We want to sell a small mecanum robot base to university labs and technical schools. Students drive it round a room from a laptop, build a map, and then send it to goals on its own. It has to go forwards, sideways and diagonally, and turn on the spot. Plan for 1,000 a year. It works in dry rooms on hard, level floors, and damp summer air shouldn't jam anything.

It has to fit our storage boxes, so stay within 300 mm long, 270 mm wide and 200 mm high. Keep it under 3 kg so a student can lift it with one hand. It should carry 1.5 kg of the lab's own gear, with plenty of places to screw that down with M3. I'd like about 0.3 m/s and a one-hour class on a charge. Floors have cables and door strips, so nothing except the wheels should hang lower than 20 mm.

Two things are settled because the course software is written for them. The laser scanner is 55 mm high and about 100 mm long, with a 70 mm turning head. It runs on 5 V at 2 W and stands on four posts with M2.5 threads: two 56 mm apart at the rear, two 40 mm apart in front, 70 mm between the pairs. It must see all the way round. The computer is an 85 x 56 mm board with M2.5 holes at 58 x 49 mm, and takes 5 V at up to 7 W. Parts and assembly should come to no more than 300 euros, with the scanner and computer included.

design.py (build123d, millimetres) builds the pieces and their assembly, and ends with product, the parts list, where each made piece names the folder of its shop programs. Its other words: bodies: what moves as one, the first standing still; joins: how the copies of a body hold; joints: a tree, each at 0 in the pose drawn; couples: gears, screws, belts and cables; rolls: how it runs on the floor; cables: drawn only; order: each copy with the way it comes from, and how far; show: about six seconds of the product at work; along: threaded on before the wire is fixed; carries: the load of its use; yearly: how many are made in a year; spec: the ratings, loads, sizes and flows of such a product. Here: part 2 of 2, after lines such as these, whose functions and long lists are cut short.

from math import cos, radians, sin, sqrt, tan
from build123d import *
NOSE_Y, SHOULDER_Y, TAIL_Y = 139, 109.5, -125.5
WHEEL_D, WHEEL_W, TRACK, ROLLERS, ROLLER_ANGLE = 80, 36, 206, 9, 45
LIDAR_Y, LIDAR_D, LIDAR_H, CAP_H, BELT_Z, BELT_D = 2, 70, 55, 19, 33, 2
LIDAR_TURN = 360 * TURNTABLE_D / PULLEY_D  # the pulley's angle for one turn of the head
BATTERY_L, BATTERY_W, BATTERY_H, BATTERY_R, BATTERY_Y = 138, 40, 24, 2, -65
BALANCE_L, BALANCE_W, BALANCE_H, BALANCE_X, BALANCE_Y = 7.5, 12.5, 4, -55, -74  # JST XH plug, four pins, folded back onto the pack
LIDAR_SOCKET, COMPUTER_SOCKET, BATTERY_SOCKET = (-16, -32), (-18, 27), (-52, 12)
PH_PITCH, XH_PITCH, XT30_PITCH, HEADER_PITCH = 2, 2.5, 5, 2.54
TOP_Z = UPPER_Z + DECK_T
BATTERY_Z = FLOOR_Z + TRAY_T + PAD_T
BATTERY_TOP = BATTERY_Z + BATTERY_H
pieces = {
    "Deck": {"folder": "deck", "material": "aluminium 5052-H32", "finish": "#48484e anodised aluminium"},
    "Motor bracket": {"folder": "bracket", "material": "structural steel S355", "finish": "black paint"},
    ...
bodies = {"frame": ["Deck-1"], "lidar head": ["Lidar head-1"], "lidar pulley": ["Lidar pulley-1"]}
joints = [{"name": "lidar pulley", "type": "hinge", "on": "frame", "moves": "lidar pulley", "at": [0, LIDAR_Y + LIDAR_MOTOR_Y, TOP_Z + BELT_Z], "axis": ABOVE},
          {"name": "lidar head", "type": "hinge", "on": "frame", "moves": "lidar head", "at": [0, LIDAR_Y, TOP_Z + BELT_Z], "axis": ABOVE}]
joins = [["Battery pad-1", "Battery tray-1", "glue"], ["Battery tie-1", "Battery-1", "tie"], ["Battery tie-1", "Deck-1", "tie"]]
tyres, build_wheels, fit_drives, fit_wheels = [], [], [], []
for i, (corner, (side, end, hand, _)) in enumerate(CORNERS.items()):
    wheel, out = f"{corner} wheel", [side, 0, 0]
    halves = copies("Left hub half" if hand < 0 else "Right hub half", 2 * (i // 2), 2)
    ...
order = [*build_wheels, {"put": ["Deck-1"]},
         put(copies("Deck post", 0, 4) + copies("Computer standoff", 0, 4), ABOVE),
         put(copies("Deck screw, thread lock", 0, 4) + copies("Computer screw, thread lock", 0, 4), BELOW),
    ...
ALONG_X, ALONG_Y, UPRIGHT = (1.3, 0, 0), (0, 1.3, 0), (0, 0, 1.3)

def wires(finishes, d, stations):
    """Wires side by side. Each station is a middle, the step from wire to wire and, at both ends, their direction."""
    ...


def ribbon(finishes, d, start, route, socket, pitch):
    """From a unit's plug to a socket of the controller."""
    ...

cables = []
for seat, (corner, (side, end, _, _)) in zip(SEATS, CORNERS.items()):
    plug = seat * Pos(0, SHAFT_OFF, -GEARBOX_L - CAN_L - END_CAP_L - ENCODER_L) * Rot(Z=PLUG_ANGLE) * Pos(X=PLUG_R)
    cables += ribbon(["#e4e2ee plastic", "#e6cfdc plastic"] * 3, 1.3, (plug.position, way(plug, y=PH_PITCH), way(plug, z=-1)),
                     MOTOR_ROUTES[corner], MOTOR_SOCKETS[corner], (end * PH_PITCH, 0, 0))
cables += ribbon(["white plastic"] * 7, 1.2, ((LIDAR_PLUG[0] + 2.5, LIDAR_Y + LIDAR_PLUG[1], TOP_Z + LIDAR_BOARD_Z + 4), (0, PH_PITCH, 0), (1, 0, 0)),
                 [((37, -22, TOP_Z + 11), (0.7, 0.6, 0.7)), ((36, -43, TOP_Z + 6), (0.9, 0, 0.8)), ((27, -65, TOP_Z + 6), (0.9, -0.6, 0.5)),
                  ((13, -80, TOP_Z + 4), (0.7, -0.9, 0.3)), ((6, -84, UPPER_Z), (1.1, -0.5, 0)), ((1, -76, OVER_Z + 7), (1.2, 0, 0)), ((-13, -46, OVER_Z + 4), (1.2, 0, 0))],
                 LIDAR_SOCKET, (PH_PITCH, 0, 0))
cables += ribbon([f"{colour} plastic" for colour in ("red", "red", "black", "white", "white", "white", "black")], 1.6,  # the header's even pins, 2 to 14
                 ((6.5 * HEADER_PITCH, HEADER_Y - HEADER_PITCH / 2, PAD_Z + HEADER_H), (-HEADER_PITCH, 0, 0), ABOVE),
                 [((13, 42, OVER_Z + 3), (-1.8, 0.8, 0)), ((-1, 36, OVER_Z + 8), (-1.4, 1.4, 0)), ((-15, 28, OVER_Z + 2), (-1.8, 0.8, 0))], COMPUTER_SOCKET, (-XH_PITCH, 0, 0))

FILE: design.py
# The battery's leads pass high over the switch
cables += ribbon(["#e8553c rubber", "black rubber"], 4, ((-BATTERY_L / 2, BATTERY_Y, BATTERY_Z + 0.75 * BATTERY_H), (0, 4, 0), (-1, 0, 0)),
                 [((-74, -60, 106), (3, 3, 0)), ((-77, -48, 113), (2.5, 1, -3)), ((-79, -34, 113), (2.5, 0, -3)), ((-73, -11, 114), (3.5, -1, -2)), ((-61, 8, 112), (-1, 4.5, 0))],
                 BATTERY_SOCKET, (0, XT30_PITCH, 0))

cables += wires(["#e8553c rubber", *["black rubber"] * 3], 1.3,  # balance lead
                [((-BATTERY_L / 2, BALANCE_Y, BATTERY_Z + 0.6 * BATTERY_H), ALONG_Y, (-1, 0, 0)), ((-77, -72, 101), ALONG_Y), ((-77, -70, 110), ALONG_Y), ((-69, -73, 112), (0, 2, 0)),
                 ((BALANCE_X - BALANCE_L / 2, BALANCE_Y, BATTERY_TOP + BALANCE_H / 2), (0, XH_PITCH, 0), (1, 0, 0))])

product = {
    "name": "Mecanum robot chassis with lidar", "yearly": 1000, "pieces": pieces,
    "bodies": bodies, "joins": joins, "joints": joints, "order": order, "cables": cables,
    "couples": [{"follows": "lidar head", "drive": "lidar pulley", "between": ["Lidar head-1", "Lidar pulley-1"], "belt": "Lidar belt-1"}],
    # Each wheel has a motor of its own: the robot also runs sideways and turns on the spot, its rollers spinning
    "rolls": {"along": [0, 1, 0], "wheels": tyres},
    "carries": [{"on": ["Deck-2"], "newtons": 20}],
    "show": [{"move": {"lidar pulley": LIDAR_TURN}, "seconds": 1.5, "steady": True},
             {"move": {"roll": 250, "lidar pulley": 2.5 * LIDAR_TURN}, "seconds": 2.25, "steady": True},
             {"move": {"roll": 0, "lidar pulley": 4 * LIDAR_TURN}, "seconds": 2.25, "steady": True}],
    # 35 W is the mean in use; with all four motors at their rated torque it takes 44 W
    "spec": {"size": [TRACK + WHEEL_W, NOSE_Y - TAIL_Y, TOP_Z + LIDAR_H], "volts": 11.1, "watts": 35, "run_hours": 1, "rpm": 100,  # of the wheels, at 12 V
             "loads": [{"joint": wheel, "newton_metres": 0.35} for wheel, *_ in tyres]},
}
